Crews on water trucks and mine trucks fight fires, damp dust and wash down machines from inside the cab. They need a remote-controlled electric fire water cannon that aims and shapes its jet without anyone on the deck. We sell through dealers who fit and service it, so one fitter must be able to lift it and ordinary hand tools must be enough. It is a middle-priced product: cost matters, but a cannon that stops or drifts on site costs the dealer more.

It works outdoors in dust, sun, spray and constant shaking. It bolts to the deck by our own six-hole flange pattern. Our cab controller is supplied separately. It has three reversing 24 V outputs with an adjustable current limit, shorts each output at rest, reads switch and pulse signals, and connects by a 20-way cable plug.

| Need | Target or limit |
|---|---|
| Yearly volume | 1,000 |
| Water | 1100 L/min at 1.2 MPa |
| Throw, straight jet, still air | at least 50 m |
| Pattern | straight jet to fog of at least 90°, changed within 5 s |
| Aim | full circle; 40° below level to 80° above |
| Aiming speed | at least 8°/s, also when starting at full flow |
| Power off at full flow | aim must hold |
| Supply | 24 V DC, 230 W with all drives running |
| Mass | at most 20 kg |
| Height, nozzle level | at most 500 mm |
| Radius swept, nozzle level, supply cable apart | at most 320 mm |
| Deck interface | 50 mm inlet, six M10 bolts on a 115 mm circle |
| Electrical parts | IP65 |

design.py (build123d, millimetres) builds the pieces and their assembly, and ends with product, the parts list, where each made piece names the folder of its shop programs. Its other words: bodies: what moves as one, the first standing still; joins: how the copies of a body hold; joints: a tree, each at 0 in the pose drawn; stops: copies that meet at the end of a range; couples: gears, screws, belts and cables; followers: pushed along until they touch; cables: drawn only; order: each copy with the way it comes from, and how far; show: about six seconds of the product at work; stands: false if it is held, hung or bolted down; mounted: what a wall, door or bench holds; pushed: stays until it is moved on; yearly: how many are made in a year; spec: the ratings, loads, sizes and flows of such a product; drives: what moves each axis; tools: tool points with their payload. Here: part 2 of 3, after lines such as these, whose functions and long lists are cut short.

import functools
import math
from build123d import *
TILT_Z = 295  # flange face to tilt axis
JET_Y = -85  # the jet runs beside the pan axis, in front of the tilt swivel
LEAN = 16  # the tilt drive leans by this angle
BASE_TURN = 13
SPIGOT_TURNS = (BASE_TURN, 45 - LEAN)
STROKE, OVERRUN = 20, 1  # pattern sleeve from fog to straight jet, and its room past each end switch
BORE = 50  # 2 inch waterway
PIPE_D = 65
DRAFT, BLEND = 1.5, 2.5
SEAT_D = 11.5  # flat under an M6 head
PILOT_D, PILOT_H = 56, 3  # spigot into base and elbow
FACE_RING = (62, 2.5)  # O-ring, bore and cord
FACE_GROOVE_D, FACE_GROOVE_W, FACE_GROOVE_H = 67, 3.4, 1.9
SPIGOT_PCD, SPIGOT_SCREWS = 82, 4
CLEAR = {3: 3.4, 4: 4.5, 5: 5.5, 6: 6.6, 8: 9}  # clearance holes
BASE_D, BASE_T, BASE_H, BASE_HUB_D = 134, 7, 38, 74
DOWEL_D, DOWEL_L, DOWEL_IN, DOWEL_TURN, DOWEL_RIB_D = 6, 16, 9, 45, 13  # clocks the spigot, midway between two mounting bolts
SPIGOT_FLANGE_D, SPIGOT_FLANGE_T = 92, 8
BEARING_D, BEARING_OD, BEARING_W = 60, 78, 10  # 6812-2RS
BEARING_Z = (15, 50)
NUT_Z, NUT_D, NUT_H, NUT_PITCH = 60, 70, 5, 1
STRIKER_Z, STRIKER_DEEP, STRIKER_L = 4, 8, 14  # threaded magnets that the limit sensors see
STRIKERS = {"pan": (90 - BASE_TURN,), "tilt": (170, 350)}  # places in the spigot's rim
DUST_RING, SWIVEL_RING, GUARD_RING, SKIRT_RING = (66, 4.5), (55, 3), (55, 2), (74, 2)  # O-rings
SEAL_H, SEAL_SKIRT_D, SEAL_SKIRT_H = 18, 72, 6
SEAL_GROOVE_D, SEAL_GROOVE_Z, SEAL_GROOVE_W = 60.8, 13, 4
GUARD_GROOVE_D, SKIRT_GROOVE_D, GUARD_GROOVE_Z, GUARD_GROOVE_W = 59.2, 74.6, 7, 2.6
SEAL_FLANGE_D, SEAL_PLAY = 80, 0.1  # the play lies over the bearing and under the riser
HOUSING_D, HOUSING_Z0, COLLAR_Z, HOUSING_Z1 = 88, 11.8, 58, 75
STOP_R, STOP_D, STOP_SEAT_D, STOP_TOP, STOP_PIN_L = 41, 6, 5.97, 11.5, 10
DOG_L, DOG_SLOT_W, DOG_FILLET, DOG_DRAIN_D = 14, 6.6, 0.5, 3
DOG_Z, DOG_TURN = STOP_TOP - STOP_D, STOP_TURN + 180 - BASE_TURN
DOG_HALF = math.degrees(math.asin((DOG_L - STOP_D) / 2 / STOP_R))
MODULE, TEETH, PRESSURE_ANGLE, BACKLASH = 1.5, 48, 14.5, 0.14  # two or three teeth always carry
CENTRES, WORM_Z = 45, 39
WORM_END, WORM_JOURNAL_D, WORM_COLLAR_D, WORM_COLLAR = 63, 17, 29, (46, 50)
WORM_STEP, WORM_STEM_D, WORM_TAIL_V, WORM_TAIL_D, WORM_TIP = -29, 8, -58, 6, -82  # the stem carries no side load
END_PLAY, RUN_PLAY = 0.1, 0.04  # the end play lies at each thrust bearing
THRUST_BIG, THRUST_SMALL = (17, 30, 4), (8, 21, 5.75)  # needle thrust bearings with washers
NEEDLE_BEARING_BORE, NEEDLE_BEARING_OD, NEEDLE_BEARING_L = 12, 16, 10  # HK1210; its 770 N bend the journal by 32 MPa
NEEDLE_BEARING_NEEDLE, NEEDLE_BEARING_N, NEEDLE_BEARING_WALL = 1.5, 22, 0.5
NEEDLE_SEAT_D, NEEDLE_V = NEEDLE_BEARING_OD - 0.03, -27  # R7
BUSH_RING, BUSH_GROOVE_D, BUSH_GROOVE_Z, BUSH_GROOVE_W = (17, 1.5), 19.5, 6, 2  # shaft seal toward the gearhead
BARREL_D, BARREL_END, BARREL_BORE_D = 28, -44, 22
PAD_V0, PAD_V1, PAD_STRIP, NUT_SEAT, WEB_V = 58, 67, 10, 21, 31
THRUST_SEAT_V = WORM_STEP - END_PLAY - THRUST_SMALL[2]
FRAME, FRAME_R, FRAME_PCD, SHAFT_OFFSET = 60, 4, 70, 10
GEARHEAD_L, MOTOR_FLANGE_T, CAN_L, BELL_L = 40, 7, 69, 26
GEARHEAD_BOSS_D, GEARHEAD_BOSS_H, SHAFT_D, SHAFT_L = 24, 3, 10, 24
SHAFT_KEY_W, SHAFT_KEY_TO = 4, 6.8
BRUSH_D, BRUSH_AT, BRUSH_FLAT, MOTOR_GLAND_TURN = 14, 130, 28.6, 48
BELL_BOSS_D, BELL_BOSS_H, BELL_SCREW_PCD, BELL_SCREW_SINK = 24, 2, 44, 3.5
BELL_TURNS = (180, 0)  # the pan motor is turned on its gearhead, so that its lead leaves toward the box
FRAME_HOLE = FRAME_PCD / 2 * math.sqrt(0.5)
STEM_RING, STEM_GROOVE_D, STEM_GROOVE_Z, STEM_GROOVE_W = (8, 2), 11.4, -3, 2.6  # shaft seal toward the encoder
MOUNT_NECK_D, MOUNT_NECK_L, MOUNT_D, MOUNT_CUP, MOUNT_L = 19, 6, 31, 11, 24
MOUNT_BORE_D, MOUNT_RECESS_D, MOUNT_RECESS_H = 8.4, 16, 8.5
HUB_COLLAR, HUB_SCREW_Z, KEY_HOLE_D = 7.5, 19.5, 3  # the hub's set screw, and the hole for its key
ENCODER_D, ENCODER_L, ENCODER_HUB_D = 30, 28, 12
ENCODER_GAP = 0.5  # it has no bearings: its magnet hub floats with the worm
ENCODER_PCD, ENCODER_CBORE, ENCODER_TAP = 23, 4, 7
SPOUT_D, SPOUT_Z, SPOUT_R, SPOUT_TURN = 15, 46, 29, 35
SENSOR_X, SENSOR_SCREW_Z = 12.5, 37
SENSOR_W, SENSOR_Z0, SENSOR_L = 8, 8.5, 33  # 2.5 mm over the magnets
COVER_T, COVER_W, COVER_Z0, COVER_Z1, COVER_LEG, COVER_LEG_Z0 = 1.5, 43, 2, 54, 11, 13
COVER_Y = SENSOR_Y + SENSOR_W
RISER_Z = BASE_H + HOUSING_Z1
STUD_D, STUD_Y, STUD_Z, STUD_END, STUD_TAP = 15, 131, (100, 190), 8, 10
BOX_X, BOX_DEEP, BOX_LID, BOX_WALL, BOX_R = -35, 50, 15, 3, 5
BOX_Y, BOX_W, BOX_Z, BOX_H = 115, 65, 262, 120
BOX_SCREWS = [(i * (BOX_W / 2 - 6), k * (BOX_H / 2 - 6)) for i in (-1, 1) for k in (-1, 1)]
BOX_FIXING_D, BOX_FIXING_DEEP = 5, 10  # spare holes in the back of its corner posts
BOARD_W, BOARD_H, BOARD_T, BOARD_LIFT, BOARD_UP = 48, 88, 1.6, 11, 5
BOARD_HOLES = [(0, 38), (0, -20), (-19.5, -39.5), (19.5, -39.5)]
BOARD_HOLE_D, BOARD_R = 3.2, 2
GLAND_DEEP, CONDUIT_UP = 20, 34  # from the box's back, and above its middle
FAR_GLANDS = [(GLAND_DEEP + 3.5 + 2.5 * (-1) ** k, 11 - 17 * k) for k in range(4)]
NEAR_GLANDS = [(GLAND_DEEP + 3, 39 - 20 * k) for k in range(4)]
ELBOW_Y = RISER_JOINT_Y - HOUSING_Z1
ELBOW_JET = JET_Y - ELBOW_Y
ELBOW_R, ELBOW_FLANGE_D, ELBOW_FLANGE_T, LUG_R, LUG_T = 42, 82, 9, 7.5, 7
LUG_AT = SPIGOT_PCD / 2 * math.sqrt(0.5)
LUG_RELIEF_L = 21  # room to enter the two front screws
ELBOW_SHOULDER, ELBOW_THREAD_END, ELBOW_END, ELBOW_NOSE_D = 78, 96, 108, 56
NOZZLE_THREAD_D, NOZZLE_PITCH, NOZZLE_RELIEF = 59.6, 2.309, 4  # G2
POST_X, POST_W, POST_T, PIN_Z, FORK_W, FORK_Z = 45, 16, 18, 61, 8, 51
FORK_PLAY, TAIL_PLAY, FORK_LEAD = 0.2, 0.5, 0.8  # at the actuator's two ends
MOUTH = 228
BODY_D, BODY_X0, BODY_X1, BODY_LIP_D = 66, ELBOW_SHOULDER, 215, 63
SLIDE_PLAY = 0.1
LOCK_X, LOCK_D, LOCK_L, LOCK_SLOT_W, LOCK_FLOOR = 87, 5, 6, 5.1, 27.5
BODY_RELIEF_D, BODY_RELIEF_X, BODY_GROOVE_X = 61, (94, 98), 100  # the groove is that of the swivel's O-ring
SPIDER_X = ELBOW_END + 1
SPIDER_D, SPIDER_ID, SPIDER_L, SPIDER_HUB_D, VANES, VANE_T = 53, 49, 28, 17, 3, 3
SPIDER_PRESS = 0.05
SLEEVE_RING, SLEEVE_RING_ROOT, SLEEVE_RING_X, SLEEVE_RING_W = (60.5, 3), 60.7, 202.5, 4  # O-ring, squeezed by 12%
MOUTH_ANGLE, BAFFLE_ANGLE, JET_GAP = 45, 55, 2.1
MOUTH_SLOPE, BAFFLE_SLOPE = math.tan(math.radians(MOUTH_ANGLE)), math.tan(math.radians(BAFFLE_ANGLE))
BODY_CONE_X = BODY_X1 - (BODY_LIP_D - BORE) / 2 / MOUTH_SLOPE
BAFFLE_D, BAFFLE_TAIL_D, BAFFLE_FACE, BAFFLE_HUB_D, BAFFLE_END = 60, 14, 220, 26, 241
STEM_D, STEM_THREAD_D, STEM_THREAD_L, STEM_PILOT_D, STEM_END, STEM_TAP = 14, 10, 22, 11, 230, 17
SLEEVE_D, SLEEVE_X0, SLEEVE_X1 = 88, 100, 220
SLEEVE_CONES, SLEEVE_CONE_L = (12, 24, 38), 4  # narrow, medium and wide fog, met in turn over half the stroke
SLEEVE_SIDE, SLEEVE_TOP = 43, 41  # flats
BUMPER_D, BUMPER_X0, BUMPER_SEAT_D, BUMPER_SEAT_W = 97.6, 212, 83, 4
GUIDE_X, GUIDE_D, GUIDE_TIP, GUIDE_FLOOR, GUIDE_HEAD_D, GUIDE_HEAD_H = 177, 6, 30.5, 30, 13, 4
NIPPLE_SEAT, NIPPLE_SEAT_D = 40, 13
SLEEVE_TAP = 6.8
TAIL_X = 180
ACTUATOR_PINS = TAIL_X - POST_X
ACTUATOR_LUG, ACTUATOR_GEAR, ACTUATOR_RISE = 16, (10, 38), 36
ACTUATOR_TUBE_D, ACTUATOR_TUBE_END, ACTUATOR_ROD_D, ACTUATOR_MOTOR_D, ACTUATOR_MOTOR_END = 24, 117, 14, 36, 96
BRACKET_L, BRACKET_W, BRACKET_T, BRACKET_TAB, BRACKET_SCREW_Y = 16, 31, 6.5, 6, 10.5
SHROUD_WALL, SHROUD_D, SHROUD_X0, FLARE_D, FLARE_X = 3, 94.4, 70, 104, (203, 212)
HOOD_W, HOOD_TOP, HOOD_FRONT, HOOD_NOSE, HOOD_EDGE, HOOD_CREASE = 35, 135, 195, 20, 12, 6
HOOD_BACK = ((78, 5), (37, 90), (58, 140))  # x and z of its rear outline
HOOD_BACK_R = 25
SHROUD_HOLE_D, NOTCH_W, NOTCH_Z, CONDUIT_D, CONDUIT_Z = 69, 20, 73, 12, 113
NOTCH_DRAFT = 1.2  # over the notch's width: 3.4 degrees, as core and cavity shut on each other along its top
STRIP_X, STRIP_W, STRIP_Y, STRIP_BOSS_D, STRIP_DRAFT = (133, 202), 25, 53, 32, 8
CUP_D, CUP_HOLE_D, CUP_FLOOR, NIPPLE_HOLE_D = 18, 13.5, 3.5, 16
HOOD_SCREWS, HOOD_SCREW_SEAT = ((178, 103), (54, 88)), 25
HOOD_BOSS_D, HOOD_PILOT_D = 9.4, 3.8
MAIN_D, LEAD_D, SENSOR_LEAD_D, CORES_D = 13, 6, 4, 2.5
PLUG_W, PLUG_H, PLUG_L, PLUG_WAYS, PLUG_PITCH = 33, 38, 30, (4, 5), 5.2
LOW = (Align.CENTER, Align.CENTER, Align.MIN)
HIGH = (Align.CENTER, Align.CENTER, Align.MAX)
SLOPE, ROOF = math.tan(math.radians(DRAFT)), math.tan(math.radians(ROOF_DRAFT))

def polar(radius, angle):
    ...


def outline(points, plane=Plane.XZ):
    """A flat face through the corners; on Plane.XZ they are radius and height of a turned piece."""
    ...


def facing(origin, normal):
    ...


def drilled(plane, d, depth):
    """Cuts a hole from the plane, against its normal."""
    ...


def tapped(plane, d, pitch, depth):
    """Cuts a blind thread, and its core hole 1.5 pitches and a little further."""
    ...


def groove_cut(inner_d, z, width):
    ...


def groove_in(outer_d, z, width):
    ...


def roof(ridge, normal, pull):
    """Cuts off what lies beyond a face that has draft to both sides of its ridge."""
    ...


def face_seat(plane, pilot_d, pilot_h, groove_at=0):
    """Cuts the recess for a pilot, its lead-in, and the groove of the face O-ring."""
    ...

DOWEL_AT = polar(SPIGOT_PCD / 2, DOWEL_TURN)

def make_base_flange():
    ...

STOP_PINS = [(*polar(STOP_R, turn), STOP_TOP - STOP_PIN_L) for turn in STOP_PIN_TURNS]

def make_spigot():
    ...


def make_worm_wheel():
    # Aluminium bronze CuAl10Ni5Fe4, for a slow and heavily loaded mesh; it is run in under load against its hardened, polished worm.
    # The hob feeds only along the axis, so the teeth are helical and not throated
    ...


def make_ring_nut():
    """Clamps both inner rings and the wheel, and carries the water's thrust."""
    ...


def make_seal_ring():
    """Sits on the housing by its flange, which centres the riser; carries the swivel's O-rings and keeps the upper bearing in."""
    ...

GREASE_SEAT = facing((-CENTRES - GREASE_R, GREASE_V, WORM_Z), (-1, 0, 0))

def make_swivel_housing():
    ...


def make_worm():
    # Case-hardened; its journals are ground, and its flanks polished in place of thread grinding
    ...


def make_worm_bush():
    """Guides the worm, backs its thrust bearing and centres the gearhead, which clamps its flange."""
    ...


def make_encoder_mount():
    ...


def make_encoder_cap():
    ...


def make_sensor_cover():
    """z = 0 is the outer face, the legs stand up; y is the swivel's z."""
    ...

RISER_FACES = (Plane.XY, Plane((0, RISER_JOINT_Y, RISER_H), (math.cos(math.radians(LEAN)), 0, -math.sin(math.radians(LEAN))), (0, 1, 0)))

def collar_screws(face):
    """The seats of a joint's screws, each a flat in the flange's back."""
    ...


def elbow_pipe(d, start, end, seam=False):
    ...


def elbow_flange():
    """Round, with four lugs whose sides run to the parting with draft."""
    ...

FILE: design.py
def elbow_casting(stock=0):
    """Solid, parted at z = 0."""
    with BuildPart() as plate:
        extrude(Plane.XZ.offset(-3) * elbow_flange(), ELBOW_FLANGE_T + 4, dir=(0, -1, 0))
        roof((0, -ELBOW_FLANGE_T, 0), (0, -1, 0), (0, 0, 1))
        roof((0, 1.8 * stock, 0), (0, 1, 0), (0, 0, stock))
    with BuildPart() as casting:
        add(elbow_pipe(PIPE_D, -1, ELBOW_END + 3, seam=True))
        roof((ELBOW_END + 1.6 * stock, 0, 0), (1, 0, 0), (0, 0, stock))
        add(plate.part)
        with BuildSketch(Plane.XZ.offset(LUG_T)):  # seats and room for the screws, open along the pull
            for turn, up in ((90, LUG_AT), (-90, -LUG_AT)):
                with Locations((-LUG_AT, up), (LUG_AT, up)):
                    Circle(SEAT_D / 2)
                    Trapezoid(SEAT_D + 1, 10, 87, rotation=turn + 90, align=(Align.CENTER, Align.MAX))
        extrude(amount=LUG_RELIEF_L, mode=Mode.SUBTRACT)
        with BuildSketch(Plane.XY) as foot:  # post for the actuator's rod
            with Locations((POST_X, ELBOW_JET)):
                RectangleRounded(POST_W + 2 * PIN_Z * SLOPE, POST_T + 2 + 2 * PIN_Z * SLOPE, 4)
        post = extrude(amount=PIN_Z + POST_W / 2, taper=DRAFT, mode=Mode.PRIVATE).solid()
        add(post.chamfer(2, None, post.edges().group_by(Axis.Z)[-1]))
        at_root = lambda p: abs(p.X - POST_X) < POST_W / 2 + 3 and abs(p.Y - ELBOW_JET) < POST_T / 2 + 3 and abs(p.Z - PIPE_D / 2 + 2) < 2.5
        fillet([e for e in casting.edges() if at_root(e @ 0.5) and e.length < POST_T], 2)
    return casting.part


ELBOW_NOSE_R = (ELBOW_NOSE_D - SLIDE_PLAY) / 2
ELBOW_OUTLET = [(PIPE_D / 2 + 1, ELBOW_SHOULDER), (NOZZLE_THREAD_D / 2, ELBOW_SHOULDER), (NOZZLE_THREAD_D / 2, ELBOW_THREAD_END - 1.8), (ELBOW_NOSE_R, ELBOW_THREAD_END),
                (ELBOW_NOSE_R, ELBOW_END - 1.5), (ELBOW_NOSE_R - 0.7, ELBOW_END)]
LOCK_SLOT_X = (LOCK_X - 0.5, LOCK_X + 3)  # a whole turn of the thread
ELBOW_RELIEF_D = 56.2


def make_elbow():
    jet = Plane((0, ELBOW_JET, 0), (0, 1, 0), (1, 0, 0))
    with BuildPart() as elbow:
        add(elbow_casting())
        add(elbow_pipe(BORE, 5, ELBOW_END + 5), mode=Mode.SUBTRACT)
        face_seat(facing((0, 0, 0), (0, 1, 0)), PILOT_D, PILOT_H + 0.3)
        with Locations(Plane.XZ), GridLocations(2 * LUG_AT, 2 * LUG_AT, 2, 2):
            Cylinder(CLEAR[6] / 2, LUG_T, align=LOW, mode=Mode.SUBTRACT)
        relief = [(PIPE_D, ELBOW_SHOULDER), (ELBOW_RELIEF_D / 2, ELBOW_SHOULDER), (ELBOW_RELIEF_D / 2, ELBOW_SHOULDER + NOZZLE_RELIEF),
                  (NOZZLE_THREAD_D / 2, ELBOW_SHOULDER + NOZZLE_RELIEF), *ELBOW_OUTLET[2:], (PIPE_D, ELBOW_END)]
        revolve(jet * outline(relief), Axis(jet.origin, jet.z_dir), mode=Mode.SUBTRACT)
        with BuildSketch(Plane.XZ.offset(-ELBOW_JET - LOCK_FLOOR)):
            with Locations((sum(LOCK_SLOT_X) / 2, 0)):
                SlotCenterToCenter(LOCK_SLOT_X[1] - LOCK_SLOT_X[0], LOCK_SLOT_W)
        extrude(amount=-LOCK_L, mode=Mode.SUBTRACT)
        # Fork, with a lead-in, a seat for the screw's head and a thread in the far cheek
        with Locations((POST_X, ELBOW_JET, FORK_Z)):
            Box(2 * POST_W, FORK_W, POST_W * 2, align=LOW, mode=Mode.SUBTRACT)
        with BuildSketch(Plane((POST_X, ELBOW_JET, PIN_Z + POST_W / 2), (0, 1, 0), (1, 0, 0))):
            RegularPolygon(FORK_W / 2 + FORK_LEAD, 4)
        extrude(amount=POST_W, both=True, mode=Mode.SUBTRACT)
        near = facing((POST_X, ELBOW_JET - POST_T / 2, PIN_Z), (0, -1, 0))
        drilled(near.offset(3), 12, 3)
        drilled(near, CLEAR[6], POST_T / 2)
        drilled(near, 6, 2 * POST_T)
    return elbow.part


# ---------------------------------------------------------------- nozzle; z is the jet, from the tilt axis
SPIDER_END = SPIDER_X + SPIDER_L
BODY_R = (BODY_D - SLIDE_PLAY) / 2
BODY_OUTSIDE = [(BODY_R - 0.5, BODY_X0), (BODY_R, BODY_X0 + 0.5), (BODY_R, BODY_X1 - 1.5), (BODY_R - 0.7, BODY_X1)]
BODY_THREAD = [(NOZZLE_THREAD_D / 2, BODY_X0), (NOZZLE_THREAD_D / 2, BODY_RELIEF_X[1])]
BODY_SOCKET = [(ELBOW_NOSE_D / 2 + 0.5, BODY_RELIEF_X[1]), (ELBOW_NOSE_D / 2, BODY_RELIEF_X[1] + 1), (ELBOW_NOSE_D / 2, SPIDER_X), (SPIDER_D / 2 + 0.3, SPIDER_X),
               (SPIDER_D / 2, SPIDER_X + 1), (SPIDER_D / 2, SPIDER_END), (BORE / 2, SPIDER_END)]
BODY_MOUTH = [(BORE / 2, BODY_CONE_X), (BODY_LIP_D / 2, BODY_X1)]
GUIDE_SLOT_W, GUIDE_SLOT_X = GUIDE_D + 0.1, (GUIDE_X - OVERRUN - NOZZLE_PITCH, GUIDE_X + STROKE + OVERRUN)


def make_nozzle_body():
    with BuildPart() as body:
        revolve(outline(BODY_THREAD + BODY_SOCKET + BODY_MOUTH + BODY_OUTSIDE[::-1]))
        groove_in(BODY_RELIEF_D, BODY_RELIEF_X[0], BODY_RELIEF_X[1] - BODY_RELIEF_X[0])
        groove_in(SEAL_GROOVE_D, BODY_GROOVE_X, SEAL_GROOVE_W)
        groove_cut(SLEEVE_RING_ROOT, SLEEVE_RING_X, SLEEVE_RING_W)
        with BuildSketch(Plane((GUIDE_FLOOR, 0, sum(GUIDE_SLOT_X) / 2), (0, 0, 1), (1, 0, 0))):  # keeps the sleeve upright and captive
            SlotCenterToCenter(GUIDE_SLOT_X[1] - GUIDE_SLOT_X[0], GUIDE_SLOT_W)
        extrude(amount=BODY_R, mode=Mode.SUBTRACT)
        drilled(facing((BODY_D / 2, 0, LOCK_X), (1, 0, 0)), LOCK_D, BODY_R / 2)
    return body.part


def spider_windows():
    with BuildSketch() as windows:
        Circle(SPIDER_ID / 2)
        Circle(SPIDER_HUB_D / 2, mode=Mode.SUBTRACT)
        with PolarLocations(0, VANES):
            Rectangle(SPIDER_D, VANE_T, align=(Align.MIN, Align.CENTER), mode=Mode.SUBTRACT)
        fillet(windows.vertices(), 2)
    return windows.sketch


SPIDER_R = (SPIDER_D + SPIDER_PRESS) / 2
SPIDER_OUTSIDE = [(SPIDER_R, 0), (SPIDER_R, SPIDER_L - 0.5), (SPIDER_R - 0.3, SPIDER_L)]


def make_spider():
    """Carries the stem and takes the swirl out of the water, which pulls it against its shoulder."""
    with BuildPart() as spider:
        revolve(outline([(STEM_THREAD_D / 2, 0), *SPIDER_OUTSIDE, (STEM_THREAD_D / 2, SPIDER_L)]))
        extrude(spider_windows(), SPIDER_L, mode=Mode.SUBTRACT)
    return spider.part


def baffle_cone(radius):
    rim = BODY_CONE_X + (BAFFLE_D - BORE) / 2 / MOUTH_SLOPE + JET_GAP / math.sin(math.radians(MOUTH_ANGLE))
    return rim - (BAFFLE_D / 2 - radius) / BAFFLE_SLOPE


BAFFLE_X0 = round(baffle_cone(BAFFLE_TAIL_D / 2), 1)
STEM_RELIEF_D, STEM_RELIEF_W = 7.8, 3
STEM_TAIL = [(STEM_THREAD_D / 2 - 1, SPIDER_END - STEM_THREAD_L), (STEM_THREAD_D / 2, SPIDER_END - STEM_THREAD_L + 1), (STEM_THREAD_D / 2, SPIDER_END), (STEM_D / 2, SPIDER_END)]
STEM_HEAD = [(STEM_D / 2, BAFFLE_X0), (STEM_PILOT_D / 2 - 0.03, BAFFLE_X0), (STEM_PILOT_D / 2 - 0.03, STEM_END - 0.5), (STEM_PILOT_D / 2 - 0.53, STEM_END)]
STEM_FLATS, STEM_FLATS_X, STEM_FLATS_L = 12, 186, 10  # for a spanner


def make_stem():
    with BuildPart() as stem:
        revolve(outline([(0, STEM_TAIL[0][1]), *STEM_TAIL, *STEM_HEAD, (0, STEM_END)]))
        groove_cut(STEM_RELIEF_D, SPIDER_END - STEM_RELIEF_W, STEM_RELIEF_W)
        tapped(Plane.XY.offset(STEM_END), 6, 1, STEM_TAP)
        with Locations((0, 0, STEM_FLATS_X)), PolarLocations(STEM_FLATS / 2, 2):
            Box(STEM_D, STEM_D, STEM_FLATS_L, align=(Align.MIN, Align.CENTER, Align.CENTER), mode=Mode.SUBTRACT)
    return stem.part


BAFFLE_BACK = [(BAFFLE_TAIL_D / 2, BAFFLE_X0), (BAFFLE_D / 2, baffle_cone(BAFFLE_D / 2))]
BAFFLE_FRONT = [(BAFFLE_D / 2, BAFFLE_FACE - 0.5), (BAFFLE_D / 2 - 0.5, BAFFLE_FACE), (BAFFLE_HUB_D / 2, BAFFLE_FACE), (BAFFLE_HUB_D / 2, BAFFLE_END - 1), (BAFFLE_HUB_D / 2 - 1, BAFFLE_END)]
BAFFLE_SOCKET = STEM_END + 3 - BAFFLE_X0


def make_baffle():
    with BuildPart() as baffle:
        revolve(outline([(CLEAR[6] / 2, BAFFLE_X0), *BAFFLE_BACK, *BAFFLE_FRONT, (CLEAR[6] / 2, BAFFLE_END)]))
        drilled(facing((0, 0, BAFFLE_X0), (0, 0, -1)), STEM_PILOT_D, BAFFLE_SOCKET)
    return baffle.part


SLEEVE_OUTSIDE = [(SLEEVE_D / 2 - 1, SLEEVE_X0), (SLEEVE_D / 2, SLEEVE_X0 + 1), (SLEEVE_D / 2, SLEEVE_X1 - 1), (SLEEVE_D / 2 - 1, SLEEVE_X1)]
SLEEVE_MOUTH = [(BODY_D / 2 + SLEEVE_CONE_L * sum(math.tan(math.radians(angle)) for angle in SLEEVE_CONES[:k]), SLEEVE_X1 - (len(SLEEVE_CONES) - k) * SLEEVE_CONE_L)
                for k in range(len(SLEEVE_CONES) + 1)]
SLEEVE_INSIDE = [(BODY_D / 2 + 1, SLEEVE_X0), (BODY_D / 2, SLEEVE_X0 + 2.5), *SLEEVE_MOUTH]
SLEEVE_SIDE_END, SLEEVE_TOP_END = BUMPER_X0 - 0.5, HOOD_FRONT - 2


def make_pattern_sleeve():
    """+y is up, and +x the side of the guide pin."""
    with BuildPart() as sleeve:
        revolve(outline(SLEEVE_OUTSIDE + SLEEVE_INSIDE[::-1]))
        groove_cut(BUMPER_SEAT_D, BUMPER_X0, BUMPER_SEAT_W)
        for turn, flat, end in ((0, SLEEVE_SIDE, SLEEVE_SIDE_END), (180, SLEEVE_SIDE, SLEEVE_SIDE_END), (90, SLEEVE_TOP, SLEEVE_TOP_END)):
            with Locations((0, 0, end)), PolarLocations(flat, 1, turn):
                Box(SLEEVE_D, SLEEVE_D, end, align=(Align.MIN, Align.CENTER, Align.MAX), mode=Mode.SUBTRACT)
        for side in (-1, 1):
            for x in STRIP_X:
                tapped(facing((side * SLEEVE_SIDE, 0, x), (side, 0, 0)), 5, 0.8, SLEEVE_TAP)
            tapped(facing((side * BRACKET_SCREW_Y, SLEEVE_TOP, TAIL_X), (0, 1, 0)), 5, 0.8, SLEEVE_TAP)
        drilled(facing((SLEEVE_SIDE, 0, GUIDE_X), (1, 0, 0)), 8, SLEEVE_D / 4)
        nipple = facing((-SLEEVE_SIDE, 0, GUIDE_X), (-1, 0, 0))
        drilled(nipple, NIPPLE_SEAT_D, SLEEVE_SIDE - NIPPLE_SEAT)
        drilled(nipple, 6, SLEEVE_D / 4)
    return sleeve.part


BUMPER_INSIDE = [(BUMPER_SEAT_D / 2, BUMPER_X0 + 0.1), (BUMPER_SEAT_D / 2, BUMPER_X0 + BUMPER_SEAT_W - 0.1), (SLEEVE_D / 2, BUMPER_X0 + BUMPER_SEAT_W - 0.1),
                 (SLEEVE_D / 2, SLEEVE_X1 + 4.7), (BUMPER_D / 2 - 1.5, MOUTH)]


def make_bumper():
    with BuildPart() as bumper:
        revolve(outline([*BUMPER_INSIDE, (BUMPER_D / 2, MOUTH), (BUMPER_D / 2, BUMPER_X0 + 0.1)]))
    return bumper.part


GUIDE_L, GUIDE_DOG, GUIDE_RELIEF_D, GUIDE_RELIEF_W, GUIDE_KERF = SLEEVE_SIDE - GUIDE_TIP, 3.5, 6.2, 2, 1.5
GUIDE_OUTSIDE = [(GUIDE_D / 2 - 0.3, -GUIDE_L), (GUIDE_D / 2, 0.3 - GUIDE_L), (GUIDE_D / 2, GUIDE_DOG - GUIDE_L), (4, GUIDE_DOG + 1 - GUIDE_L), (4, 0),
                 (GUIDE_HEAD_D / 2, 0), (GUIDE_HEAD_D / 2, GUIDE_HEAD_H)]


def make_guide_pin():
    with BuildPart() as pin:
        revolve(outline([(0, -GUIDE_L), *GUIDE_OUTSIDE, (0, GUIDE_HEAD_H)]))
        groove_cut(GUIDE_RELIEF_D, -GUIDE_RELIEF_W, GUIDE_RELIEF_W)
        with Locations((0, 0, GUIDE_HEAD_H)):
            Box(2 * GUIDE_HEAD_D, GUIDE_KERF, GUIDE_KERF, align=HIGH, mode=Mode.SUBTRACT)
    return pin.part


BRACKET_PIN = PIN_Z - SLEEVE_TOP
BRACKET_H = BRACKET_PIN + 7


def make_actuator_bracket():
    with BuildPart() as bracket:
        Box(BRACKET_L, BRACKET_W, BRACKET_T, align=LOW)
        Box(BRACKET_L, BRACKET_TAB - TAIL_PLAY, BRACKET_H, align=LOW)
        chamfer(bracket.edges().group_by(Axis.Z)[-1].filter_by(Axis.X), FORK_LEAD)
        with GridLocations(0, 2 * BRACKET_SCREW_Y, 1, 2):
            Hole(CLEAR[5] / 2)
        drilled(facing((0, BRACKET_TAB, BRACKET_PIN), (0, 1, 0)), 6.1, 2 * BRACKET_TAB)
    return bracket.part


# ---------------------------------------------------------------- shroud; x is the jet, and the half lies toward -y
def strip_pad(inset):
    low, high = SLEEVE_SIDE - 3, STRIP_Y - inset
    with BuildPart() as pad:
        with BuildSketch(Plane.XZ.offset(low)):
            with Locations((sum(STRIP_X) / 2, 0)):
                SlotCenterToCenter(STRIP_X[1] - STRIP_X[0], STRIP_W - 2 * inset)
        extrude(amount=high - low, taper=STRIP_DRAFT)
        fillet(pad.faces().sort_by(Axis.Y)[0].edges(), 0.8 if inset else 2)
        boss = pin_along_y(GUIDE_X, 0, -low, -high, STRIP_BOSS_D - 2 * inset, STRIP_DRAFT)
        add(boss.fillet(0.8 if inset else 2, boss.faces().sort_by(Axis.Y)[0].edges()))
    return pad.part


@functools.cache
def shroud_body(inset):
    """The solid outside of the half, or with an inset the room in it."""
    wide, top, r, flare = HOOD_W - inset, HOOD_TOP - HOOD_W, SHROUD_D / 2 - inset, FLARE_D / 2 - inset
    with BuildPart() as hood:
        with BuildSketch(Plane.YZ) as arch:
            with BuildLine():
                Polyline((-wide, top), (-wide, 10), (wide, 10), (wide, top))
                ThreePointArc((wide, top), (0, top + wide), (-wide, top))
            make_face()
        extrude(amount=MOUTH)
        with BuildSketch(Plane.XZ.offset(-2)) as side:
            Polygon((HOOD_FRONT, HOOD_BACK[0][1]), (HOOD_FRONT, HOOD_BACK[2][1]), *HOOD_BACK[::-1], align=None)
            fillet(side.vertices().sort_by(Axis.X)[0], HOOD_BACK_R)
            if inset:
                offset(amount=-inset, kind=Kind.INTERSECTION)
        extrude(amount=HOOD_W + 4, taper=DRAFT, mode=Mode.INTERSECT)
        for front, radius in ((False, HOOD_EDGE), (True, HOOD_NOSE)):
            skin = [f for f in hood.faces() if abs(f.normal_at().X) < 0.01 and f.center().Y < -5 and f.center().Z > 15]
            fillet([e for f in skin for e in f.edges() if abs((e % 0.5).X) < 0.99 and ((e @ 0.5).X > MOUTH / 2) == front], radius - inset)
    with BuildPart() as body:
        with BuildSketch() as barrel:
            x0, x1 = SHROUD_X0 + inset, MOUTH + 2 * inset
            Polygon((x0 - 0.02 * r, 0), (x1, 0), (x1, flare), (FLARE_X[1], flare), (FLARE_X[0], r), (x0, r), align=None)
            fillet(barrel.vertices().filter_by(lambda v: v.Y > 1 and v.X < MOUTH - 1), 6 - inset)
        revolve(axis=Axis.X)
        add(hood.part)
        add(strip_pad(inset))
        split(bisect_by=Plane.XZ)
        if not inset:
            on_barrel = body.edges().filter_by(lambda e: abs(math.hypot((e @ 0.5).Y, (e @ 0.5).Z) - r) < 0.05 and (e @ 0.5).Y < -0.1)
            fillet([e for e in on_barrel if (e @ 0.5).Z > r / 2 and SHROUD_X0 + 6 < (e @ 0.5).X < HOOD_FRONT + 1], HOOD_CREASE)
            split(bisect_by=facing((MOUTH, 0, 0), (-1, SLOPE / 2, 0)))  # draft at the mouth
    return body.part


def shroud_openings():
    """Open to the parting: the hole round the pipe, the notch for the post, the conduit's hole."""
    with BuildPart() as openings:
        with Locations(facing((SHROUD_X0 - 10, 0, 0), (1, 0, 0))):
            Cylinder(SHROUD_HOLE_D / 2, 25, align=LOW)
        with BuildSketch(Plane.YZ.offset(HOOD_BACK[1][0] - 10)) as notch:
            Polygon((0, 0), (0, NOTCH_Z), (-NOTCH_W, NOTCH_Z - NOTCH_DRAFT), (-NOTCH_W, 1), align=None)
            fillet(notch.vertices().group_by(Axis.X)[0].sort_by(Axis.Y)[-1], 4)
            with Locations((0, CONDUIT_Z)):
                Circle(CONDUIT_D / 2 - 0.2)  # the halves grip the conduit
        extrude(amount=SHROUD_X0 + 24 - HOOD_BACK[1][0])
        split(bisect_by=Plane.XZ)
    return openings.part


def pin_along_y(x, z, y0, y1, d, draft=DRAFT):
    """d across at y0, and narrowing toward y1."""
    return Solid.make_cone(d / 2, d / 2 - abs(y1 - y0) * math.tan(math.radians(draft)), abs(y1 - y0), facing((x, y0, z), (0, y1 - y0, 0)))


def shroud_features(near):
    """Bosses inside; holes formed from outside; holes formed from inside."""
    floor = -SLEEVE_SIDE - CUP_FLOOR
    bosses = [pin_along_y(x, 0, 1.5 - STRIP_Y, -SLEEVE_SIDE, CUP_D) for x in STRIP_X]
    outer = [p for x in STRIP_X for p in (pin_along_y(x, 0, -STRIP_Y - 1, floor, CUP_HOLE_D + 0.4), pin_along_y(x, 0, floor, -SLEEVE_SIDE, CLEAR[5] + 0.2))]
    inner = []
    for x, z in HOOD_SCREWS:
        bosses.append(pin_along_y(x, z, -HOOD_W, 0, HOOD_BOSS_D + 1.2, 1))
        if near:
            inner.append(pin_along_y(x, z, 0, SHROUD_WALL - HOOD_W, HOOD_PILOT_D + 0.1, 0.5))
        else:
            bosses.append(pin_along_y(x, z, -HOOD_W, SHROUD_WALL - HOOD_SCREW_SEAT, CUP_D + 0.6))
            outer.append(pin_along_y(x, z, -HOOD_W - 1, -HOOD_SCREW_SEAT, CUP_HOLE_D + 0.4))
            inner.append(pin_along_y(x, z, 0, -HOOD_SCREW_SEAT, CLEAR[5] + 0.3, 0.5))
    if near:
        outer.append(pin_along_y(GUIDE_X, 0, -STRIP_Y - 1, SHROUD_WALL - STRIP_Y, NIPPLE_HOLE_D + 0.2))
    return bosses, outer, inner


def shroud_room(near):
    bosses, outer, inner = shroud_features(near)
    return shroud_body(SHROUD_WALL).fuse(shroud_openings()).cut(*bosses).cut(*outer).fuse(*inner)


def shroud_half(near):
    with BuildPart() as half:
        add(shroud_body(0))
        add(shroud_room(near), mode=Mode.SUBTRACT)
        add(shroud_features(near)[1], mode=Mode.SUBTRACT)
    return half.part


def make_right_shroud():
    return shroud_half(near=True)


def make_left_shroud():
    with BuildPart() as half:
        add(mirror(shroud_half(near=False), Plane.XZ, mode=Mode.PRIVATE))
    return half.part


# ---------------------------------------------------------------- terminal board
def make_terminal_board():
    with BuildPart() as board:
        with BuildSketch():
            RectangleRounded(BOARD_W, BOARD_H, BOARD_R)
            with Locations(*BOARD_HOLES):
                Circle(BOARD_HOLE_D / 2, mode=Mode.SUBTRACT)
        extrude(amount=BOARD_T)
    return board.part


# ---------------------------------------------------------------- bought: fasteners
CAP_HEADS = {3: (5.5, 2.5), 4: (7, 3), 5: (8.5, 4), 6: (10, 5)}  # ISO 4762: head, key
PAN_HEADS = {2.9: (5.5, 2.4), 3: (5.6, 2.4), 4: (8, 3.1), 4.8: (9.1, 4), 5: (9.5, 3.7)}  # ISO 7045 and tapping: head, height
NUTS = {4: (7, 3.2), 6: (10, 5.2)}  # across flats, height
BUTTON_HEADS = {5: (9.5, 2.75, 3)}  # ISO 7380: head, height, key
BONDED_SEAL = (5.7, 10, 1)  # M5
WASHERS = {5: (5.3, 10, 1), 6: (6.4, 12, 1.6)}  # ISO 7089


def shank(d, length, point):
    revolve(outline([(0, 0), (d / 2, 0), (d / 2, point - length), (max(d / 2 - point, 0.3), -length), (0, -length)]))


def make_cap_screw(d, length):
    head, key = CAP_HEADS[d]
    with BuildPart() as screw:
        Cylinder(head / 2, d, align=LOW)
        chamfer(screw.edges().sort_by(Axis.Z)[-1], d / 12)
        with BuildSketch(Plane.XY.offset(d)):
            RegularPolygon(key / 2, 6, major_radius=False)
        extrude(amount=-0.55 * d, mode=Mode.SUBTRACT)
        shank(d, length, 0.1 * d)
    return screw.part


def make_pan_screw(d, length, tapping=False):
    head, high = PAN_HEADS[d]
    with BuildPart() as screw:
        Cylinder(head / 2, high, align=LOW)
        fillet(screw.edges().sort_by(Axis.Z)[-1], 0.55 * high)
        with Locations((0, 0, high)), PolarLocations(0, 2, 0, 180):
            Box(0.5 * head, 0.11 * head, 0.55 * high, align=HIGH, mode=Mode.SUBTRACT)
        shank(d, length, (0.4 if tapping else 0.12) * d)
    return screw.part


def make_button_screw(d, length):
    head, high, key = BUTTON_HEADS[d]
    with BuildPart() as screw:
        Cylinder(head / 2, high, align=LOW)
        fillet(screw.edges().sort_by(Axis.Z)[-1], 0.85 * high)
        with BuildSketch(Plane.XY.offset(high)):
            RegularPolygon(key / 2, 6, major_radius=False)
        extrude(amount=-0.55 * high, mode=Mode.SUBTRACT)
        shank(d, length, 0.12 * d)
    return screw.part


def make_set_screw(d, length):
    with BuildPart() as screw:
        shank(d, length, 0.12 * d)
        with BuildSketch():
            RegularPolygon(d / 4, 6, major_radius=False)
        extrude(amount=-0.39 * d, mode=Mode.SUBTRACT)
    return screw.part


def make_nut(d, insert=0):
    flats, high = NUTS[d]
    with BuildPart() as nut:
        with BuildSketch():
            RegularPolygon(flats / 2, 6, major_radius=False)
        extrude(amount=high)
        if insert:
            Cylinder(0.46 * flats, high + insert, align=LOW)
        Hole(d / 2)
    return nut.part


def make_ring(bore, outside, thick):
    with BuildPart() as ring:
        Cylinder(outside / 2, thick, align=LOW)
        Hole(bore / 2)
    return ring.part


def make_o_ring(bore, cord):
    with BuildPart() as ring:
        Torus((bore + cord) / 2, cord / 2)
    return ring.part


def make_dowel(d, length):
    with BuildPart() as dowel:
        Cylinder(d / 2, length, align=LOW)
        chamfer(dowel.edges().filter_by(GeomType.CIRCLE), 0.4)
    return dowel.part


def make_stop_dog():
    """A parallel key, DIN 6885 A."""
    with BuildPart() as key:
        with BuildSketch():
            SlotOverall(DOG_L, STOP_D, rotation=90)
        extrude(amount=STOP_D)
        chamfer(key.edges().group_by(Axis.Z)[0], 0.8 * DOG_FILLET)
    return key.part


def make_grease_nipple():
    """DIN 71412 A, M6."""
    with BuildPart() as nipple:
        shank(6, 5.5, 0.6)
        with BuildSketch():
            RegularPolygon(3.5, 6, major_radius=False)
        extrude(amount=3)
        revolve(outline([(0, 3), (3, 3), (2.45, 4.4), (2.45, 5.8), (3.25, 6.8), (3.25, 7.9), (1.6, 10.5), (0, 10.5)]))
        drilled(Plane.XY.offset(10.5), 2, 0.5)
    return nipple.part


# ---------------------------------------------------------------- bought: bearings
BALL_PCD, BALL_D, BALLS = 69, 4.5, 28


def bearing_ring(bore, outside):
    with BuildPart() as ring:
        with BuildSketch(Plane.XZ) as section:
            with Locations(((bore + outside) / 4, BEARING_W / 2)):
                Rectangle((outside - bore) / 2, BEARING_W)
            chamfer(section.vertices(), 0.4)
            with Locations((BALL_PCD / 2, BEARING_W / 2)):
                Circle(0.52 * BALL_D, mode=Mode.SUBTRACT)
        revolve(axis=Axis.Z)
    return ring.part


def make_bearing_outer_ring():
    """With a lip seal on each side."""
    ring = bearing_ring(BALL_PCD + 0.6 * BALL_D, BEARING_OD)
    with BuildPart() as sealed:
        add(ring)
        with BuildSketch(Plane.XZ):
            with Locations((BALL_PCD / 2 + 0.05, BEARING_W / 2)), GridLocations(0, BEARING_W - 2, 1, 2):
                Rectangle(0.6 * BALL_D, 0.8)
        revolve(axis=Axis.Z)
    return sealed.part


def make_bearing_inner_ring():
    return bearing_ring(BEARING_D, BALL_PCD - 0.6 * BALL_D)


def make_bearing_balls():
    with BuildPart() as balls:
        with BuildSketch(Plane.XZ):
            with Locations((BALL_PCD / 2, BEARING_W / 2 + 0.2 * BALL_D)):
                Rectangle(0.35 * BALL_D, 0.8 * BALL_D)
        revolve(axis=Axis.Z)
        with Locations((0, 0, BEARING_W / 2)), PolarLocations(BALL_PCD / 2, BALLS):
            Sphere(BALL_D / 2)
    return balls.part


def make_needle_bearing_cup():
    with BuildPart() as cup:
        Cylinder(NEEDLE_BEARING_OD / 2, NEEDLE_BEARING_L)
        fillet(cup.edges().filter_by(GeomType.CIRCLE), 0.8 * NEEDLE_BEARING_WALL)  # drawn and rolled over
        Cylinder(NEEDLE_BEARING_OD / 2 - NEEDLE_BEARING_WALL, NEEDLE_BEARING_L - 2 * NEEDLE_BEARING_WALL, mode=Mode.SUBTRACT)
        Cylinder(NEEDLE_BEARING_BORE / 2 + 0.2 * NEEDLE_BEARING_NEEDLE, NEEDLE_BEARING_L, mode=Mode.SUBTRACT)  # the lips keep the cage in
    return Pos(0, 0, NEEDLE_BEARING_L / 2) * cup.part


def make_needle_bearing_needles():
    middle, room = (NEEDLE_BEARING_BORE + NEEDLE_BEARING_NEEDLE) / 2, NEEDLE_BEARING_L - 2 * NEEDLE_BEARING_WALL
    with BuildPart() as needles:
        Cylinder(middle + 0.25 * NEEDLE_BEARING_NEEDLE, room - 0.2)  # the cage
        Cylinder(middle - 0.2 * NEEDLE_BEARING_NEEDLE, room, mode=Mode.SUBTRACT)
        with PolarLocations(middle, NEEDLE_BEARING_N):
            Cylinder(NEEDLE_BEARING_NEEDLE / 2 - 0.01, room - 0.4 * NEEDLE_BEARING_NEEDLE - 0.6)
    return Pos(0, 0, NEEDLE_BEARING_L / 2) * needles.part


def make_thrust_bearing(bore, outside, high):
    """Needle cage between two washers."""
    with BuildPart() as bearing:
        Cylinder(outside / 2, high, align=LOW)
        groove_cut(outside - 1, high / 2 - 1, 2)
        Hole(bore / 2 + 0.02)
    return bearing.part


# ---------------------------------------------------------------- bought: gearmotor; its shaft points along +z
MOTOR_AT = (SHAFT_OFFSET, 0)
MOTOR_CAN_Z = -GEARHEAD_L - MOTOR_FLANGE_T
MOTOR_BELL_Z = MOTOR_CAN_Z - CAN_L
MOTOR_BRUSHES = [facing((SHAFT_OFFSET, side * (FRAME / 2 - 3), -BRUSH_AT), (0, side, 0)) for side in (-1, 1)]
MOTOR_GLAND = facing((SHAFT_OFFSET + polar(FRAME / 2 - 1.5, -MOTOR_GLAND_TURN)[0], polar(FRAME / 2 - 1.5, -MOTOR_GLAND_TURN)[1], -BRUSH_AT), (*polar(1, -MOTOR_GLAND_TURN), 0))

def frame_block(z, high):
    with BuildPart() as block:
        with BuildSketch(Plane.XY.offset(z)):
            with Locations(MOTOR_AT):
                RectangleRounded(FRAME, FRAME, FRAME_R)
                with GridLocations(2 * FRAME_HOLE, 2 * FRAME_HOLE, 2, 2):
                    Circle(CLEAR[4] / 2, mode=Mode.SUBTRACT)
        extrude(amount=-high)
    return block.part


def make_gearhead():
    with BuildPart() as gearhead:
        add(frame_block(0, GEARHEAD_L))
        Cylinder(GEARHEAD_BOSS_D / 2, GEARHEAD_BOSS_H, align=LOW)
        drilled(Plane.XY.offset(GEARHEAD_BOSS_H), SHAFT_D + 0.05, 20)
    return gearhead.part


def make_gearhead_shaft():
    with BuildPart() as shaft:
        with Locations((0, 0, -16.9)):
            Cylinder(SHAFT_D / 2 - 0.01, SHAFT_L + 16.9, align=LOW)
        chamfer(shaft.edges().sort_by(Axis.Z)[-1], 0.5)
        with Locations((0, 0, 6)):
            Box(SHAFT_KEY_TO - 0.2, SHAFT_KEY_W - 0.02, 14, align=(Align.MIN, Align.CENTER, Align.MIN))
    return shaft.part


def make_motor_flange():
    return frame_block(-GEARHEAD_L, MOTOR_FLANGE_T)


def make_motor_can():
    with BuildPart() as can:
        with Locations((*MOTOR_AT, MOTOR_CAN_Z)):
            Cylinder(FRAME / 2, CAN_L, align=HIGH)
    return can.part


def make_motor_end_bell():
    tie_screw = make_pan_screw(4, BELL_SCREW_SINK)
    with BuildPart() as bell:
        with Locations((*MOTOR_AT, MOTOR_BELL_Z)):
            Cylinder(FRAME / 2 + 0.3, BELL_L, align=HIGH)
        fillet(bell.edges().filter_by(GeomType.CIRCLE).sort_by(Axis.Z)[0], 3)
        with Locations((*MOTOR_AT, MOTOR_BELL_Z - BELL_L)):
            Cylinder(BELL_BOSS_D / 2, BELL_BOSS_H, align=HIGH)
            with PolarLocations(BRUSH_FLAT, 2, 90):
                Box(BRUSH_D, FRAME, BELL_L, align=(Align.MIN, Align.CENTER, Align.MIN), mode=Mode.SUBTRACT)
            with PolarLocations(BELL_SCREW_PCD / 2, 2), Locations(Pos(0, 0, BELL_SCREW_SINK) * Rot(180, 0, 0)):  # the heads of its tie screws
                Cylinder(PAN_HEADS[4][0] / 2 + 0.5, BELL_SCREW_SINK, align=LOW, mode=Mode.SUBTRACT)
                add(tie_screw)
        for seat in MOTOR_BRUSHES:
            drilled(seat.offset(5), BRUSH_D, 5)
        drilled(MOTOR_GLAND.offset(5), 15, 5)
    return bell.part


def make_brush_cap():
    with BuildPart() as cap:
        Cylinder(BRUSH_D / 2, 4, align=LOW)
        revolve(outline([(4.3, 3), (5.3, 3), (5.3, 4), (4.3, 4)]), mode=Mode.SUBTRACT)
        with Locations((0, 0, 4)):
            Box(8.6, 1.2, 1.2, rotation=(0, 0, 40), align=HIGH, mode=Mode.SUBTRACT)
    return cap.part


GLANDS = {"motor": (0, 12.5, 11, LEAD_D), "M12": (12, 14, 19, LEAD_D), "M20": (20, 24, 24, MAIN_D)}  # thread, spanner, height, cable
GLAND_THREAD_L, LOCKNUTS = 7, {12: (15, 2.8), 20: (24, 3)}


def make_gland(size):
    d, flats, high, cable = GLANDS[size]
    with BuildPart() as gland:
        Cylinder(0.46 * flats, high, align=LOW)
        fillet(gland.edges().filter_by(GeomType.CIRCLE).sort_by(Axis.Z)[-1], 0.16 * flats)
        for z, part in ((0, 0.24), (0.38, 0.36)):
            with BuildSketch(Plane.XY.offset(z * high)):
                RegularPolygon(flats / 2, 6, major_radius=False)
            extrude(amount=part * high)
        if d:
            Cylinder(d / 2, GLAND_THREAD_L, align=HIGH)
        Hole(cable / 2 + 0.1)
    return gland.part


ANGLE_DROP, ANGLE_REACH = 14, 34


def make_angled_gland():
    """M20, with the cable leaving along +x."""
    d, flats, high, cable = GLANDS["M20"]
    with BuildPart() as gland:
        Cylinder(d / 2, GLAND_THREAD_L, align=HIGH)
        Cylinder(flats / 2, ANGLE_DROP + flats / 2, align=LOW)
        fillet(gland.edges().filter_by(GeomType.CIRCLE).sort_by(Axis.Z)[-1], 6)
        outlet = facing((0, 0, ANGLE_DROP), (1, 0, 0))
        with Locations(outlet):
            Cylinder(d / 2, ANGLE_REACH, align=LOW)
        with BuildSketch(outlet.offset(ANGLE_REACH - 14)):
            RegularPolygon(flats / 2 - 1, 6, major_radius=False)
        extrude(amount=11)
        drilled(outlet.offset(ANGLE_REACH), cable + 0.2, ANGLE_REACH + 5)
        drilled(facing((0, 0, -GLAND_THREAD_L), (0, 0, -1)), cable + 2, GLAND_THREAD_L + ANGLE_DROP)
    return gland.part


def make_gland_locknut(d):
    flats, high = LOCKNUTS[d]
    with BuildPart() as nut:
        with BuildSketch():
            RegularPolygon(flats / 2, 6, major_radius=False)
            Circle(d / 2, mode=Mode.SUBTRACT)
        extrude(amount=high)
    return nut.part


# ---------------------------------------------------------------- bought: sensors, actuator, box and plug
def make_encoder():
    with BuildPart() as encoder:
        Cylinder(ENCODER_D / 2, ENCODER_L, align=LOW)
        Cylinder(MOUNT_RECESS_D / 2 - 0.03, 2, align=HIGH)
        Hole(ENCODER_HUB_D / 2 + ENCODER_GAP)
        with GridLocations(0, ENCODER_PCD, 1, 2):
            Hole(3.2 / 2)
        with Locations((0, 0, ENCODER_L)), GridLocations(0, ENCODER_PCD, 1, 2):
            Cylinder(3, ENCODER_CBORE, align=HIGH, mode=Mode.SUBTRACT)
    return encoder.part


def make_encoder_hub():
    with BuildPart() as hub:
        with Locations((0, 0, -HUB_COLLAR)):
            Cylinder(ENCODER_HUB_D / 2, ENCODER_L + HUB_COLLAR, align=LOW)
        Hole(WORM_TAIL_D / 2)
        drilled(facing((ENCODER_HUB_D / 2, 0, HUB_SCREW_Z - MOUNT_L), (1, 0, 0)), 3, ENCODER_HUB_D / 2)
    return hub.part


def make_limit_sensor():
    """A Hall switch, sensing at z = 0; the steel of cover and spigot does not work it."""
    with BuildPart() as sensor:
        Box(SENSOR_W, SENSOR_W, SENSOR_L, align=LOW)
        chamfer(sensor.edges().filter_by(Axis.Z), 0.5)
        drilled(facing((0, SENSOR_W, SENSOR_SCREW_Z - SENSOR_Z0), (0, 1, 0)), 3.2, 2 * SENSOR_W)
    return sensor.part


def make_actuator_housing():
    """The origin is its tail pin; the rod points to -x."""
    near, far = ACTUATOR_GEAR
    with BuildPart() as housing:
        with BuildSketch(Plane.YZ.offset(-far)) as gearbox:
            Polygon((-15, -15), (15, -15), (19, ACTUATOR_RISE + 19), (-19, ACTUATOR_RISE + 19), align=None)
            fillet(gearbox.vertices(), 14)
        extrude(amount=far - near)
        with Locations(facing((-far, 0, 0), (-1, 0, 0))):
            Cylinder(ACTUATOR_TUBE_D / 2, ACTUATOR_TUBE_END - far, align=LOW)
        with BuildSketch(Plane.XZ):
            with Locations((-near / 2, 0)):
                SlotCenterToCenter(near, ACTUATOR_LUG)
            Circle(3.1, mode=Mode.SUBTRACT)
        extrude(amount=ACTUATOR_LUG / 2, both=True)
        Box(2 * near - 1, BRACKET_TAB, 2 * ACTUATOR_LUG, mode=Mode.SUBTRACT)
        drilled(facing((-ACTUATOR_TUBE_END, 0, 0), (-1, 0, 0)), ACTUATOR_ROD_D + 0.1, ACTUATOR_TUBE_END - far - 3)
    return housing.part


def make_actuator_motor():
    with BuildPart() as motor:
        with Locations(facing((-ACTUATOR_GEAR[1], 0, ACTUATOR_RISE), (-1, 0, 0))):
            Cylinder(ACTUATOR_MOTOR_D / 2, ACTUATOR_MOTOR_END - ACTUATOR_GEAR[1], align=LOW)
        fillet(motor.edges().filter_by(GeomType.CIRCLE).sort_by(Axis.X)[0], 2)
    return motor.part


def make_actuator_rod():
    with BuildPart() as rod:
        with Locations(facing((-ACTUATOR_GEAR[1] - 5, 0, 0), (-1, 0, 0))):
            Cylinder(ACTUATOR_ROD_D / 2, ACTUATOR_PINS - ACTUATOR_GEAR[1] + 2, align=LOW)
        with Locations((-ACTUATOR_PINS, 0, 0)), GridLocations(0, FORK_W + ACTUATOR_ROD_D - FORK_PLAY, 1, 2):
            Box(22, ACTUATOR_ROD_D, 2 * ACTUATOR_ROD_D, mode=Mode.SUBTRACT)
        drilled(facing((-ACTUATOR_PINS, ACTUATOR_ROD_D, 0), (0, 1, 0)), 6.1, 2 * ACTUATOR_ROD_D)
    return rod.part


# The box's origin is the middle of its back; it opens toward +z, y is up, and +x the side of the near glands.
BOX_BODY = BOX_DEEP - BOX_LID
BOX_GLANDS = [*(Plane((-BOX_W / 2, up, deep), (0, 0, 1), (-1, 0, 0)) for deep, up in FAR_GLANDS),
              *(Plane((BOX_W / 2, up, deep), (0, 0, 1), (1, 0, 0)) for deep, up in NEAR_GLANDS)]
BOX_MAIN_GLAND = Plane((0, -BOX_H / 2, GLAND_DEEP), (0, 0, 1), (0, -1, 0))
BOX_CONDUIT_GLAND = Plane((-BOX_W / 2, CONDUIT_UP, GLAND_DEEP), (0, 0, 1), (-1, 0, 0))
BOX_STUDS = [(BOX_Y - STUD_Y, RISER_Z + z - BOX_Z) for z in STUD_Z]


def box_shell(high):
    with BuildPart() as shell:
        with BuildSketch():
            RectangleRounded(BOX_W, BOX_H, BOX_R)
        extrude(amount=high)
        fillet(shell.edges().group_by(Axis.Z)[0], 1.5)
        with BuildSketch(Plane.XY.offset(BOX_WALL)):
            Rectangle(BOX_W - 2 * BOX_WALL, BOX_H - 2 * BOX_WALL)
            with Locations(*BOX_SCREWS):
                RectangleRounded(10, 10, 3, mode=Mode.SUBTRACT)
        extrude(amount=high, mode=Mode.SUBTRACT)
    return shell.part


def make_junction_box():
    with BuildPart() as box:
        add(box_shell(BOX_BODY))
        with Locations((0, BOARD_UP, 0)), Locations(*BOARD_HOLES):
            Cylinder(3.5, BOARD_LIFT, align=LOW)
        for x, y in BOARD_HOLES:
            drilled(facing((x, y + BOARD_UP, BOARD_LIFT), (0, 0, 1)), 2.2, BOARD_LIFT - 2)
        for x, y in BOX_SCREWS:
            drilled(facing((x, y, BOX_BODY), (0, 0, 1)), 4, 12)
            drilled(facing((x, y, 0), (0, 0, -1)), BOX_FIXING_D, BOX_FIXING_DEEP)
        for x, y in BOX_STUDS:
            drilled(facing((x, y, BOX_WALL), (0, 0, 1)), CLEAR[5], BOX_WALL)
        for seat in BOX_GLANDS:
            drilled(seat, 12.3, BOX_WALL)
        for seat in (BOX_MAIN_GLAND, BOX_CONDUIT_GLAND):
            drilled(seat, 20.3, BOX_WALL)
    return box.part


def make_box_lid():
    with BuildPart() as lid:
        add(box_shell(BOX_LID))
        with Locations(*BOX_SCREWS):
            Hole(CLEAR[4] / 2)
            Cylinder(4.2, 4, align=LOW, mode=Mode.SUBTRACT)
    return lid.part


def make_plug():
    """The cable enters at z = 0."""
    with BuildPart() as plug:
        with BuildSketch():
            RectangleRounded(PLUG_W - 7, PLUG_H - 7, 4)
        extrude(amount=PLUG_L / 2)
        with BuildSketch(Plane.XY.offset(PLUG_L / 3)):
            RectangleRounded(PLUG_W, PLUG_H, 5)
            Rectangle(2.5, PLUG_H + 5)
            with Locations((PLUG_W / 2, 0)):
                RectangleRounded(7, 15, 1)
        extrude(amount=2 * PLUG_L / 3)
        with BuildSketch(Plane.XY.offset(PLUG_L)):
            RectangleRounded(PLUG_W - 7, PLUG_H - 7, 2.5)
            RectangleRounded(PLUG_W - 10, PLUG_H - 10, 1, mode=Mode.SUBTRACT)
            with GridLocations(PLUG_PITCH, PLUG_PITCH, *PLUG_WAYS):
                Rectangle(3, 3)
        extrude(amount=-9, mode=Mode.SUBTRACT)
        drilled(facing((0, 0, 0), (0, 0, -1)), MAIN_D + 0.2, 6)
    return plug.part


# ---------------------------------------------------------------- places
def toward(origin, normal, x_dir=None):
    return Plane(origin=origin, x_dir=x_dir, z_dir=normal).location


PAN = Pos(0, 0, BASE_H)
TILT = Pos(0, ELBOW_Y, TILT_Z) * Rot(0, LEAN, 0) * Rot(-90, 0, 0)
SWIVELS = (PAN, TILT)
SPIGOTS = [s * Rot(0, 0, turn) for s, turn in zip(SWIVELS, SPIGOT_TURNS)]
WHEELS = [s * Pos(0, 0, WORM_Z) for s in SPIGOTS]
WORM_LINES = [s * toward((-CENTRES, 0, WORM_Z), (0, 1, 0), (1, 0, 0)) for s in SWIVELS]
WORM_TURNS = [TEETH * turn % 360 for turn in SPIGOT_TURNS]
WORMS = [line * Rot(0, 0, turn) for line, turn in zip(WORM_LINES, WORM_TURNS)]
MOTORS = [line * Pos(0, 0, PAD_V1) * Rot(180, 0, 0) for line in WORM_LINES]
BELLS = [m * Pos(*MOTOR_AT) * Rot(0, 0, turn) * Pos(-SHAFT_OFFSET, 0) for m, turn in zip(MOTORS, BELL_TURNS)]
MOUNTS = [line * Pos(0, 0, BARREL_END) * Rot(180, 0, 0) * Rot(0, 0, -SPOUT_TURN) for line in WORM_LINES]
COVERS = [s * toward((0, -COVER_Y - COVER_T, 0), (0, 1, 0), (-1, 0, 0)) for s in SWIVELS]
RISER = Pos(0, 0, RISER_Z)
ELBOW = Pos(0, ELBOW_Y, TILT_Z)
JET = Pos(0, JET_Y, TILT_Z)
NOZZLE = JET * toward((0, 0, 0), (1, 0, 0), (0, 1, 0))
ACTUATOR = JET * Pos(TAIL_X, 0, PIN_Z)
BOX = toward((BOX_X, BOX_Y, BOX_Z), (-1, 0, 0), (0, -1, 0))
PLUG = toward((-186, -129, 21.3), (0.3, -1, 0.18), (1, 0.3, 0)) * Rot(0, 0, -12)
FLIP = Rot(180, 0, 0)
STRIKER_SEATS = [s * toward((*polar(SPIGOT_FLANGE_D / 2, turn), STRIKER_Z), (*polar(1, turn), 0), (0, 0, 1))
                 for s, turns in zip(SPIGOTS, STRIKERS.values()) for turn in turns]
NIPPLE_SEATS = [NOZZLE * toward((-NIPPLE_SEAT, 0, GUIDE_X), (-1, 0, 0)), *(s * GREASE_SEAT.location for s in SWIVELS)]
COLLAR_SEATS = [[RISER * seat.location for seat in collar_screws(face)] for face in RISER_FACES]
SPIGOT_PLACES = [Pos(*polar(SPIGOT_PCD / 2, 360 * k / SPIGOT_SCREWS), 0) for k in range(SPIGOT_SCREWS)]
STRIP_SEATS = [JET * toward((x, side * (SLEEVE_SIDE + CUP_FLOOR), 0), (0, side, 0)) for side in (-1, 1) for x in STRIP_X]


def at(place, *point):
    return [round(v, 3) for v in (place * Pos(*point)).position]


def way(place, *direction):
    return [round(v, 5) for v in (place * Pos(*direction)).position - place.position]


if __name__ == "__main__":
    spigot, wheel, housing, worm = make_spigot(), make_worm_wheel(), make_swivel_housing(), make_worm()
    ring_nut, seal_ring, worm_bush, mount = make_ring_nut(), make_seal_ring(), make_worm_bush(), make_encoder_mount()
    cap, cover, stop_pin, nipple = make_encoder_cap(), make_sensor_cover(), make_dowel(STOP_D, STOP_PIN_L), make_grease_nipple()
    outer_ring, inner_ring, balls = make_bearing_outer_ring(), make_bearing_inner_ring(), make_bearing_balls()
    thrust_big, thrust_small, needle_cup, needles = make_thrust_bearing(*THRUST_BIG), make_thrust_bearing(*THRUST_SMALL), make_needle_bearing_cup(), make_needle_bearing_needles()
    gearhead, shaft, motor_flange, can, bell = make_gearhead(), make_gearhead_shaft(), make_motor_flange(), make_motor_can(), make_motor_end_bell()
    brush_cap, motor_gland, gland, locknut = make_brush_cap(), make_gland("motor"), make_gland("M12"), make_gland_locknut(12)
    encoder, encoder_hub, sensor = make_encoder(), make_encoder_hub(), make_limit_sensor()
    face_ring, dust_ring, swivel_ring = make_o_ring(*FACE_RING), make_o_ring(*DUST_RING), make_o_ring(*SWIVEL_RING)
    guard_ring, skirt_ring, stem_ring, bush_ring = make_o_ring(*GUARD_RING), make_o_ring(*SKIRT_RING), make_o_ring(*STEM_RING), make_o_ring(*BUSH_RING)
    base_screw, collar_screw, elbow_screw = make_cap_screw(6, 30), make_cap_screw(6, 20), make_cap_screw(6, 14)
    motor_screw, encoder_screw, striker, m5_screw = make_cap_screw(4, 60), make_cap_screw(3, 30), make_set_screw(4, STRIKER_L), make_cap_screw(5, 12)
    sensor_screw, cover_screw, shroud_screw, lid_screw = make_pan_screw(3, 14), make_pan_screw(3, 8), make_pan_screw(5, 10), make_pan_screw(4, 20)
    hood_screw, board_screw = make_pan_screw(4.8, 38, tapping=True), make_pan_screw(2.9, 6.5, tapping=True)
    m4_nut, m5_washer, big_locknut = make_nut(4), make_ring(*WASHERS[5]), make_gland_locknut(20)
    hub_screw, box_screw, box_seal = make_set_screw(3, 3), make_button_screw(5, 12), make_ring(*BONDED_SEAL)
    assembly = Compound(children=[
        Rot(0, 0, BASE_TURN) * make_base_flange(),  # Base flange-1
        SPIGOTS[0] * Pos(*DOWEL_AT, -DOWEL_IN) * make_dowel(DOWEL_D, DOWEL_L),  # Dowel-1
        *[s * spigot for s in SPIGOTS],  # Spigot
        *[w * wheel for w in WHEELS],  # Worm wheel
        SPIGOTS[0] * Rot(0, 0, DOG_TURN) * Pos(polar(STOP_R, DOG_HALF)[0], 0, DOG_Z) * make_stop_dog(),  # Stop dog-1
        *[SPIGOTS[1] * Pos(*place) * stop_pin for place in STOP_PINS],  # Stop pin
        *[s * Pos(0, 0, NUT_Z) * ring_nut for s in SPIGOTS],  # Ring nut
        *[s * Pos(0, 0, z) * outer_ring for s in SWIVELS for z in BEARING_Z],  # Bearing outer ring
        *[s * Pos(0, 0, z) * balls for s in SWIVELS for z in BEARING_Z],  # Bearing balls
        *[s * Pos(0, 0, z) * inner_ring for s in SWIVELS for z in BEARING_Z],  # Bearing inner ring
        *[s * housing for s in SWIVELS],  # Swivel housing
        *[s * Pos(0, 0, NUT_Z) * seal_ring for s in SWIVELS],  # Seal ring
        *[s * Pos(0, 0, NUT_Z + SEAL_GROOVE_Z + SEAL_GROOVE_W / 2) * swivel_ring for s in SWIVELS],  # Swivel O-ring
        *[s * Pos(0, 0, NUT_Z + GUARD_GROOVE_Z + GUARD_GROOVE_W / 2) * guard_ring for s in SWIVELS],  # Guard O-ring
        *[s * Pos(0, 0, NUT_Z + GUARD_GROOVE_Z + GUARD_GROOVE_W / 2) * skirt_ring for s in SWIVELS],  # Skirt O-ring
        *[s * Pos(0, 0, (SPIGOT_FLANGE_T + HOUSING_Z0) / 2) * dust_ring for s in SWIVELS],  # Dust O-ring
        *[s * Pos(0, 0, z) * face_ring for s in SWIVELS for z in (-FACE_GROOVE_H / 2, NUT_Z + SEAL_H + (SEAL_PLAY + FACE_GROOVE_H) / 2)],  # Face O-ring
        *[w * worm for w in WORMS],  # Worm
        *[w * Pos(0, 0, WORM_COLLAR[1] + END_PLAY) * thrust_big for w in WORM_LINES],  # Large thrust bearing
        *[w * Pos(0, 0, THRUST_SEAT_V) * thrust_small for w in WORM_LINES],  # Small thrust bearing
        *[w * Pos(0, 0, NEEDLE_V) * needle_cup for w in WORM_LINES],  # Needle bearing cup
